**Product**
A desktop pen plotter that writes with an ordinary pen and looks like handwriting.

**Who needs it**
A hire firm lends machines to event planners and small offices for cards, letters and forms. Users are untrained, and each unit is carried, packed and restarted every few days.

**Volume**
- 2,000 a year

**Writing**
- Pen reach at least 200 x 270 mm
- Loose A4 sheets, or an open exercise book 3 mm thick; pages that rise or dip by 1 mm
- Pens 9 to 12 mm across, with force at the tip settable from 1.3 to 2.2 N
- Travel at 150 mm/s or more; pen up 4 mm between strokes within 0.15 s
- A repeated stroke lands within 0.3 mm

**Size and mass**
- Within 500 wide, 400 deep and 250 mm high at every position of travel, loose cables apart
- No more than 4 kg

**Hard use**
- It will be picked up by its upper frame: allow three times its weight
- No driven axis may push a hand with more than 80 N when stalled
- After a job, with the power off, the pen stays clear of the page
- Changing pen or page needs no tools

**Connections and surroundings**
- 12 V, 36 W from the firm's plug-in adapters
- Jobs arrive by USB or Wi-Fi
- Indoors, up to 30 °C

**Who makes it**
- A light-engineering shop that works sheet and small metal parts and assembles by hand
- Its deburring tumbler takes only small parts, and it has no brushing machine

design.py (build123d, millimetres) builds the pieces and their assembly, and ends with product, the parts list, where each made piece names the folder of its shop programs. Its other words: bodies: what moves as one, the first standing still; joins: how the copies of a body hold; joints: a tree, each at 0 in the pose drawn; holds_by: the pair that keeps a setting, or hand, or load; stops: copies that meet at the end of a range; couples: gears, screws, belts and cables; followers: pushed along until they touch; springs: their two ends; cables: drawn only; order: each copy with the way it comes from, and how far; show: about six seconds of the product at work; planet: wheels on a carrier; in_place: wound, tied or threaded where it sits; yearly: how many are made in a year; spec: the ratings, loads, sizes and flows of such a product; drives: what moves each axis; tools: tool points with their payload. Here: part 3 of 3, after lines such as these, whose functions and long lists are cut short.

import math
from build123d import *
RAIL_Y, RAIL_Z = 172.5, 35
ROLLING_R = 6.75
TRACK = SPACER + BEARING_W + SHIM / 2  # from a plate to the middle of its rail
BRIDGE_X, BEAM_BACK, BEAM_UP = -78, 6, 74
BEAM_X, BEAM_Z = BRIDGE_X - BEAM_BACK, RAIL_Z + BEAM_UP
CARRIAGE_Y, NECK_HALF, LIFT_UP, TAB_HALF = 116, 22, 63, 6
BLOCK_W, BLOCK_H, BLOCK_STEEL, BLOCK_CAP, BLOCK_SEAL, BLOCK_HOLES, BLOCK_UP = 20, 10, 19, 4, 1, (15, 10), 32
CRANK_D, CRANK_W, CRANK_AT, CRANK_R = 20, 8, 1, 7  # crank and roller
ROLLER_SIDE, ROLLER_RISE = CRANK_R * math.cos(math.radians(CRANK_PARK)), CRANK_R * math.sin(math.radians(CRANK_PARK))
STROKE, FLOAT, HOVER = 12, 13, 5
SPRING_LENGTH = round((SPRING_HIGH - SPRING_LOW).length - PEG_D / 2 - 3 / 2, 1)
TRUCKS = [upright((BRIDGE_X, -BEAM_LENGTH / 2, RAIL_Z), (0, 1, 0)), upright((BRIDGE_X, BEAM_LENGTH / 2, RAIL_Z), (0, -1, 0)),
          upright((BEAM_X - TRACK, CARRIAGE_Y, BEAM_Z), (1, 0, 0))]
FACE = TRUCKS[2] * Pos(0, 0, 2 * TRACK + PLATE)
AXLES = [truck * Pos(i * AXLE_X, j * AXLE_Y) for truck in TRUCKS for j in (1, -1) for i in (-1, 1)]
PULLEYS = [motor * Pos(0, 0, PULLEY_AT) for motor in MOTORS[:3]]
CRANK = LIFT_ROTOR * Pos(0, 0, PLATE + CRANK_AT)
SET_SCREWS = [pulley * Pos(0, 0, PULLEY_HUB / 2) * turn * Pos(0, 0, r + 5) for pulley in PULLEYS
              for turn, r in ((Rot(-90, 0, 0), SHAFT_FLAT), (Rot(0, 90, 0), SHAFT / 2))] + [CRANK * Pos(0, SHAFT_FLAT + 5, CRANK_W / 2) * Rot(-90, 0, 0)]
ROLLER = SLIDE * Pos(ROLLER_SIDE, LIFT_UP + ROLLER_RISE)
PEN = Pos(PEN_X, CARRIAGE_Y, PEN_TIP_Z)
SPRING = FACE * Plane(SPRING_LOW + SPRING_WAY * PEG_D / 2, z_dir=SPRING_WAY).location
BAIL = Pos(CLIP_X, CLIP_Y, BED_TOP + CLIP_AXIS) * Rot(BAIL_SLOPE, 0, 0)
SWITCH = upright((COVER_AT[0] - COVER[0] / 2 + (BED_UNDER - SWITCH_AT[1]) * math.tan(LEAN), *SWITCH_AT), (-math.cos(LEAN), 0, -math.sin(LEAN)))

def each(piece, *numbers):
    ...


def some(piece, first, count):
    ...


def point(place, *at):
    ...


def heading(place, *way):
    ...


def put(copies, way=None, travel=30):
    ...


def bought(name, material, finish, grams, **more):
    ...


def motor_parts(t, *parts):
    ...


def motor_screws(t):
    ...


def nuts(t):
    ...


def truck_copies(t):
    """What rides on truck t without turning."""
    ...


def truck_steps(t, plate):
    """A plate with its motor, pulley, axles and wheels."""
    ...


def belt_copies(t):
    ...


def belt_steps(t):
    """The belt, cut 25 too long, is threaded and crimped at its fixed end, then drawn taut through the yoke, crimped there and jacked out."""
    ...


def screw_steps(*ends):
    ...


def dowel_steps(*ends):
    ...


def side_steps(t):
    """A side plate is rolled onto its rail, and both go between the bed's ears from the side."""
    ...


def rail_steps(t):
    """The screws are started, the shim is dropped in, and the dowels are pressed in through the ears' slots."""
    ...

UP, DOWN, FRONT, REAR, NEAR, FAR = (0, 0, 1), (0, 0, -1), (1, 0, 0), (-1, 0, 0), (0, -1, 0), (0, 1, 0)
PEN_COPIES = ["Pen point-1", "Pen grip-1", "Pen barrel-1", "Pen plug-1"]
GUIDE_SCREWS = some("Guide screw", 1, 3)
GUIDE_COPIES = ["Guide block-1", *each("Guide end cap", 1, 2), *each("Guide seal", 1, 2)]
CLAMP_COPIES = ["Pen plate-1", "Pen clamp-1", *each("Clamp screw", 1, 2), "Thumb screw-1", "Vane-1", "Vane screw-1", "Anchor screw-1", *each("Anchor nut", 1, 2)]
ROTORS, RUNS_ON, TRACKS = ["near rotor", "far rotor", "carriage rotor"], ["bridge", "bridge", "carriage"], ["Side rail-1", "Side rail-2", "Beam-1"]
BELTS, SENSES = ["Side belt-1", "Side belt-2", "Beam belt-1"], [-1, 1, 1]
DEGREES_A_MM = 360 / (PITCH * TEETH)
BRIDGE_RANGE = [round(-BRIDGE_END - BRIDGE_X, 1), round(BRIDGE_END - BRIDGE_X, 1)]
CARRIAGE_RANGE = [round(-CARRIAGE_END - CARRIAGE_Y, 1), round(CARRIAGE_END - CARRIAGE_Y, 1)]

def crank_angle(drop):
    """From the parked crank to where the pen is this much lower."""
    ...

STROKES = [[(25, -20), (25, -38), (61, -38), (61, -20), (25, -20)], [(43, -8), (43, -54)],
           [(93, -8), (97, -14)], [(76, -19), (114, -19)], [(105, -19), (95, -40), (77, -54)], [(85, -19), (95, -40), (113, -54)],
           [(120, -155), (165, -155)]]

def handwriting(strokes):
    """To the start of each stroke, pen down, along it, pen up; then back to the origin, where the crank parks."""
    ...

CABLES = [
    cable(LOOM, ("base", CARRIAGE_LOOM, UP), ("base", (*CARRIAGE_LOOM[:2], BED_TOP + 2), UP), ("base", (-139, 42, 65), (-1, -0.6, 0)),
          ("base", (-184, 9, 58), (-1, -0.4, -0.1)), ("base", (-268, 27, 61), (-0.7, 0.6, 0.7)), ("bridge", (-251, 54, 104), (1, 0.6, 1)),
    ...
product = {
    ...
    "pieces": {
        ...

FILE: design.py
        "Anchor screw": {"bought": "ISO4762 M3x12", "finish": "nickel"},
        "Anchor nut": {"bought": "ISO4032 M3"},
        "Clamp screw": {"bought": "ISO7380 M3x8"},
        "Vane screw": {"bought": "ISO7380 M3x5"},
        "Clip rivet": bought("blind rivet 3.2 x 6, aluminium", "aluminium", "aluminium", 0.3, set=True),
        "Sensor screw": {"bought": "ISO4762 M2x6"},
        "Set screw": {"bought": "ISO4026 M3x5"},
    },
    "bodies": {
        "base": ["Bed-1"],
        "bridge": [*each("Side plate", 1, 2), "Beam-1", "Beam belt-1", *truck_copies(0), *truck_copies(1), *some("Nut shim", 1, 8),
                   *some("Dowel", 9, 4), *each("End washer", 5, 6), *each("End screw", 5, 6), *belt_copies(2), "Loom tie-1", "Lead tie-1", "Slot cover-1",
                   *each("Lock screw", 1, 2)],
        "carriage": ["Rear plate-1", "Front plate-1", *truck_copies(2), *each("Spacer", 7, 8), *each("Wide spacer", 1, 2),
                     *some("Washer", 13, 4), "Lift motor case-1", "Lift motor socket-1", "Motor plug-4", *motor_screws(3), "Guide rail-1",
                     *GUIDE_SCREWS, "Home sensor-1", "Range sensor-1", *each("Sensor plug", 1, 2), *some("Sensor screw", 1, 4),
                     "Loom tie-2", "Pen spring-1"],
        "pen slide": [*CLAMP_COPIES, *GUIDE_COPIES, *some("Block washer", 1, 4), *some("Block screw", 1, 4), *PEN_COPIES],
        "crank": ["Lift motor rotor-1", "Crank-1", "Set screw-7", "Roller screw-1", *each("Roller shim", 1, 2), "Roller inner-1"],
        "roller": ["Roller outer-1"],
        **{ROTORS[t]: [*motor_parts(t, "rotor"), f"Pulley-{t + 1}", *some("Set screw", 2 * t + 1, 2)] for t in range(3)},
        **{f"wheel {a + 1}": [f"Wheel-{a + 1}", *some("Wheel bearing outer", 2 * a + 1, 2)] for a in range(12)},
        "clip bail": ["Clip bail-1", *each("Clip pad", 1, 2)],
    },
    # The axles' nuts lock themselves; the spring post, the anchor's nuts, the pillars, the set and jack screws and the screws of motors, guide and roller take thread locker.
    "joins": [
        *[[copy, "Bed-1", "press"] for copy in (*some("Leg stud", 1, 4), *some("Standoff", 1, 4))],
        *[[f"Dowel-{n + 1}", TRACKS[n // 4], "press"] for n in range(12)],
        *[[f"Belt ferrule-{n + 1}", BELTS[n // 2], "crimp"] for n in range(6)],
        *[[f"Clip rivet-{n}", other, "stake"] for n in (1, 2) for other in ("Bed-1", "Clip housing-1")],
        *[[f"Stepper driver-{n}", other, how] for n in range(1, 5) for other, how in (("Board-1", "solder"), (f"Heat sink-{n}", "glue"))],
        *[[f"Foot pad-{n}", f"Leg-{n}", "glue"] for n in range(1, 5)],
        ["Foam-1", "Bed-1", "glue"], ["Foam-2", "Foam-1", "glue"], ["Grommet-1", "Bed-1", "snap"], ["Power switch-1", "Cover-1", "snap"],
        *[[f"Wheel bearing outer-{n + 1}", f"Wheel-{n // 2 + 1}", "press"] for n in range(24)],
        *[[f"Motor plug-{t + 1}", *motor_parts(t, "socket"), "press"] for t in range(4)],
        ["Sensor plug-1", "Home sensor-1", "press"], ["Sensor plug-2", "Range sensor-1", "press"],
        ["Loom tie-1", "Side plate-2", "tie"], ["Loom tie-2", "Rear plate-1", "tie"], ["Slot cover-1", "Beam-1", "snap"],
        *[[f"Magnet-{n}", other, how] for n in (1, 2) for other, how in ((f"Magnet knob-{n}", "glue"), ("Notebook-1", "rests"))],
        ["Notebook-1", "Bed-1", "rests"],
    ],
    "joints": [
        {"name": "bridge", "type": "slide", "on": "base", "moves": "bridge", "at": [BRIDGE_X, 0, RAIL_Z], "axis": [1, 0, 0], "range": BRIDGE_RANGE},
        {"name": "carriage", "type": "slide", "on": "bridge", "moves": "carriage", "at": [BEAM_X, CARRIAGE_Y, BEAM_Z], "axis": [0, 1, 0], "range": CARRIAGE_RANGE},
        # The range is the crank's. The slide also floats up off the roller, 6.5 beyond it at most, where the block meets the crank
        {"name": "pen", "type": "slide", "on": "carriage", "moves": "pen slide", "at": point(FACE, 0, BLOCK_UP, 4.5), "axis": [0, 0, 1],
         "range": [-STROKE, round(CRANK_R - ROLLER_RISE, 2)]},
        {"name": "crank", "type": "hinge", "on": "carriage", "moves": "crank", "at": point(CRANK), "axis": [1, 0, 0], "range": [crank_angle(STROKE), 0]},
        {"name": "roller", "type": "hinge", "on": "crank", "moves": "roller", "at": point(ROLLER), "axis": [1, 0, 0]},
        *[{"name": ROTORS[t], "type": "hinge", "on": RUNS_ON[t], "moves": ROTORS[t], "at": point(PULLEYS[t]), "axis": heading(TRUCKS[t], 0, 0, 1)} for t in range(3)],
        *[{"name": f"wheel {a + 1}", "type": "hinge", "on": RUNS_ON[a // 4], "moves": f"wheel {a + 1}", "at": point(AXLES[a], 0, 0, TRACK),
           "axis": heading(AXLES[a], 0, 0, 1)} for a in range(12)],
        # The clip's own torsion spring, inside its housing, holds the bail down; without the notebook it closes 11 degrees further
        {"name": "clip", "type": "hinge", "on": "base", "moves": "clip bail", "at": point(BAIL), "axis": [-1, 0, 0], "range": [0, 60],
         "holds_by": ["Clip housing-1", "Clip bail-1"]},
    ],
    "stops": [
        {"joint": "bridge", "at": BRIDGE_RANGE[0], "between": ["Wheel-4", "Bed-1"]},
        {"joint": "bridge", "at": BRIDGE_RANGE[1], "between": ["Wheel-3", "Bed-1"]},
        *[{"joint": "carriage", "at": CARRIAGE_RANGE[n], "between": [f"Wheel-{n + 11}", f"Side plate-{n + 1}"]} for n in (0, 1)],
        {"joint": "crank", "at": 0, "between": ["Roller outer-1", "Pen plate-1"]},
    ],
    "followers": [{"joint": "pen", "between": ["Pen plate-1", "Roller outer-1"], "toward": -1}],
    "couples": [
        *[{"follows": ROTORS[t], "drive": RUNS_ON[t], "ratio": SENSES[t] * DEGREES_A_MM, "between": [f"Pulley-{t + 1}", BELTS[t]], "belt": f"Belt loop-{t + 1}"}
          for t in range(3)],
        *[{"follows": f"wheel {a + 1}", "drive": RUNS_ON[a // 4], "ratio": round(SENSES[a // 4] * (-1 if a % 4 < 2 else 1) * math.degrees(1 / ROLLING_R), 2),
           "between": [f"Wheel-{a + 1}", TRACKS[a // 4]], "friction": True, "planet": True} for a in range(12)],
    ],
    "springs": [{"copy": "Pen spring-1", "from": ["carriage", point(SPRING)], "to": ["pen slide", point(SPRING, 0, 0, SPRING_LENGTH)]}],
    # Peak: 0.22 N m at the pulley's 6.37 is 34 N a belt, and 0.13 N m at the crank's 7 is 18 N. Rated: in microsteps, at the drivers' set currents.
    # The bridge needs 10 N at 2 m/s2, the carriage 5 N, the crank 0.035 N m.
    "drives": [
        *[{"joint": RUNS_ON[t], "by": motor_parts(t, "case", "rotor"), "rated": 24, "peak": 34, "speed": 200} for t in range(3)],
        {"joint": "crank", "by": motor_parts(3, "case", "rotor"), "rated": 0.09, "peak": 0.13, "speed": 720},
    ],
    "tools": [{"on": "Pen clamp-1", "at": point(PEN), "payload_kg": 0.03}],
    "cables": CABLES,
    "order": [
        put("Bed-1"), put([*some("Leg stud", 1, 4), *some("Standoff", 1, 4)], UP, 15), put("Grommet-1", UP, 10),
        put("Foam-1", DOWN), put("Foam-2", DOWN), put(some("Leg", 1, 4), DOWN), put(some("Foot pad", 1, 4), DOWN, 10),
        put(["Clip housing-1", "Clip bail-1", *each("Clip pad", 1, 2)], UP), put(each("Clip rivet", 1, 2), DOWN),
        {"group": "beam", "steps": [
            *truck_steps(2, "Rear plate-1"), put([*each("Spacer", 7, 8), *each("Wide spacer", 1, 2)], FRONT, 40),
            {"group": "lift", "steps": [
                put("Front plate-1"), put(motor_parts(3), REAR), put(motor_screws(3), FRONT),
                {"group": "crank", "steps": [put("Crank-1"), put("Roller shim-1", FRONT, 10), put(["Roller inner-1", "Roller outer-1"], FRONT, 10),
                                             put("Roller shim-2", FRONT, 10), put("Roller screw-1", FRONT, 15)]},
                put("@crank", FRONT, 20), put("Set screw-7", heading(SET_SCREWS[6], 0, 0, 1), 12),
                put("Guide rail-1", FRONT), put(GUIDE_SCREWS, FRONT), put(GUIDE_COPIES, DOWN, 80),
                put(["Home sensor-1", "Range sensor-1"], FRONT), put(some("Sensor screw", 1, 4), FRONT)]},
            put("@lift", FRONT, 40), put(some("Washer", 13, 4), FRONT), put(nuts(2), FRONT),
            {"group": "slide", "steps": [
                put("Pen plate-1"), put("Pen clamp-1", FRONT), put(each("Clamp screw", 1, 2), REAR), put("Vane-1", FRONT), put("Vane screw-1", FRONT),
                put("Anchor nut-1", FRONT), put("Anchor screw-1", FRONT), put("Anchor nut-2", REAR)]},
            put("@slide", FRONT), put(some("Block washer", 1, 4), FRONT), put(some("Block screw", 1, 4), FRONT), put("Pen spring-1", FRONT),
            {"group": "profile", "steps": [put("Beam-1"), put("Slot cover-1", REAR, 10), *dowel_steps(4, 5)]}, put("@profile", NEAR, 120)]},
        # Each truck's eccentrics are set from below as soon as it is on its profile, while that is still loose.
        # The beam is laid on two blocks on the bed, and a side plate comes onto its dowels from each side. With the beam screwed fast, the
        # bridge is run to each end of the rails, and their screws are tightened there. The belts follow, and touch none of these screws.
        put("@beam", UP, 80), *side_steps(0), *screw_steps(4), *side_steps(1), *screw_steps(5), *rail_steps(0), *rail_steps(1),
        *[step for t in range(3) for step in belt_steps(t)],
        *[put(plug, UP, 10) for plug in (*some("Motor plug", 1, 4), *each("Sensor plug", 1, 2))], {"put": [*each("Loom tie", 1, 2), "Lead tie-1", "Relief tie-1"], "in_place": "tied"},
        {"group": "controller", "steps": [put("Board-1"), put(some("Stepper driver", 1, 4), DOWN, 10), put(some("Heat sink", 1, 4), DOWN, 15)]},
        put("@controller", DOWN, 40), put(some("Board pillar", 1, 4), DOWN), {"group": "cover", "steps": [put("Cover-1"), put("Power switch-1", heading(SWITCH, 0, 0, 1))]},
        put("@cover", DOWN, 50), put(some("Cover screw", 1, 4), DOWN, 40),
        {"put": ["Notebook-1"], "path": [[0, -20, 0], [0, 0, 8], [240, 0, 0]]},
        *[step for n in (1, 2) for step in ({"group": f"magnet {n}", "steps": [put(f"Magnet knob-{n}"), put(f"Magnet-{n}", DOWN, 10)]}, put(f"@magnet {n}", UP))],
        put(PEN_COPIES, UP, 80), put("Thumb screw-1", FRONT),
    ],
    "show": handwriting(STROKES),
    "spec": {"grams": 2930 + 180, "volts": 12, "watts": 36},
}
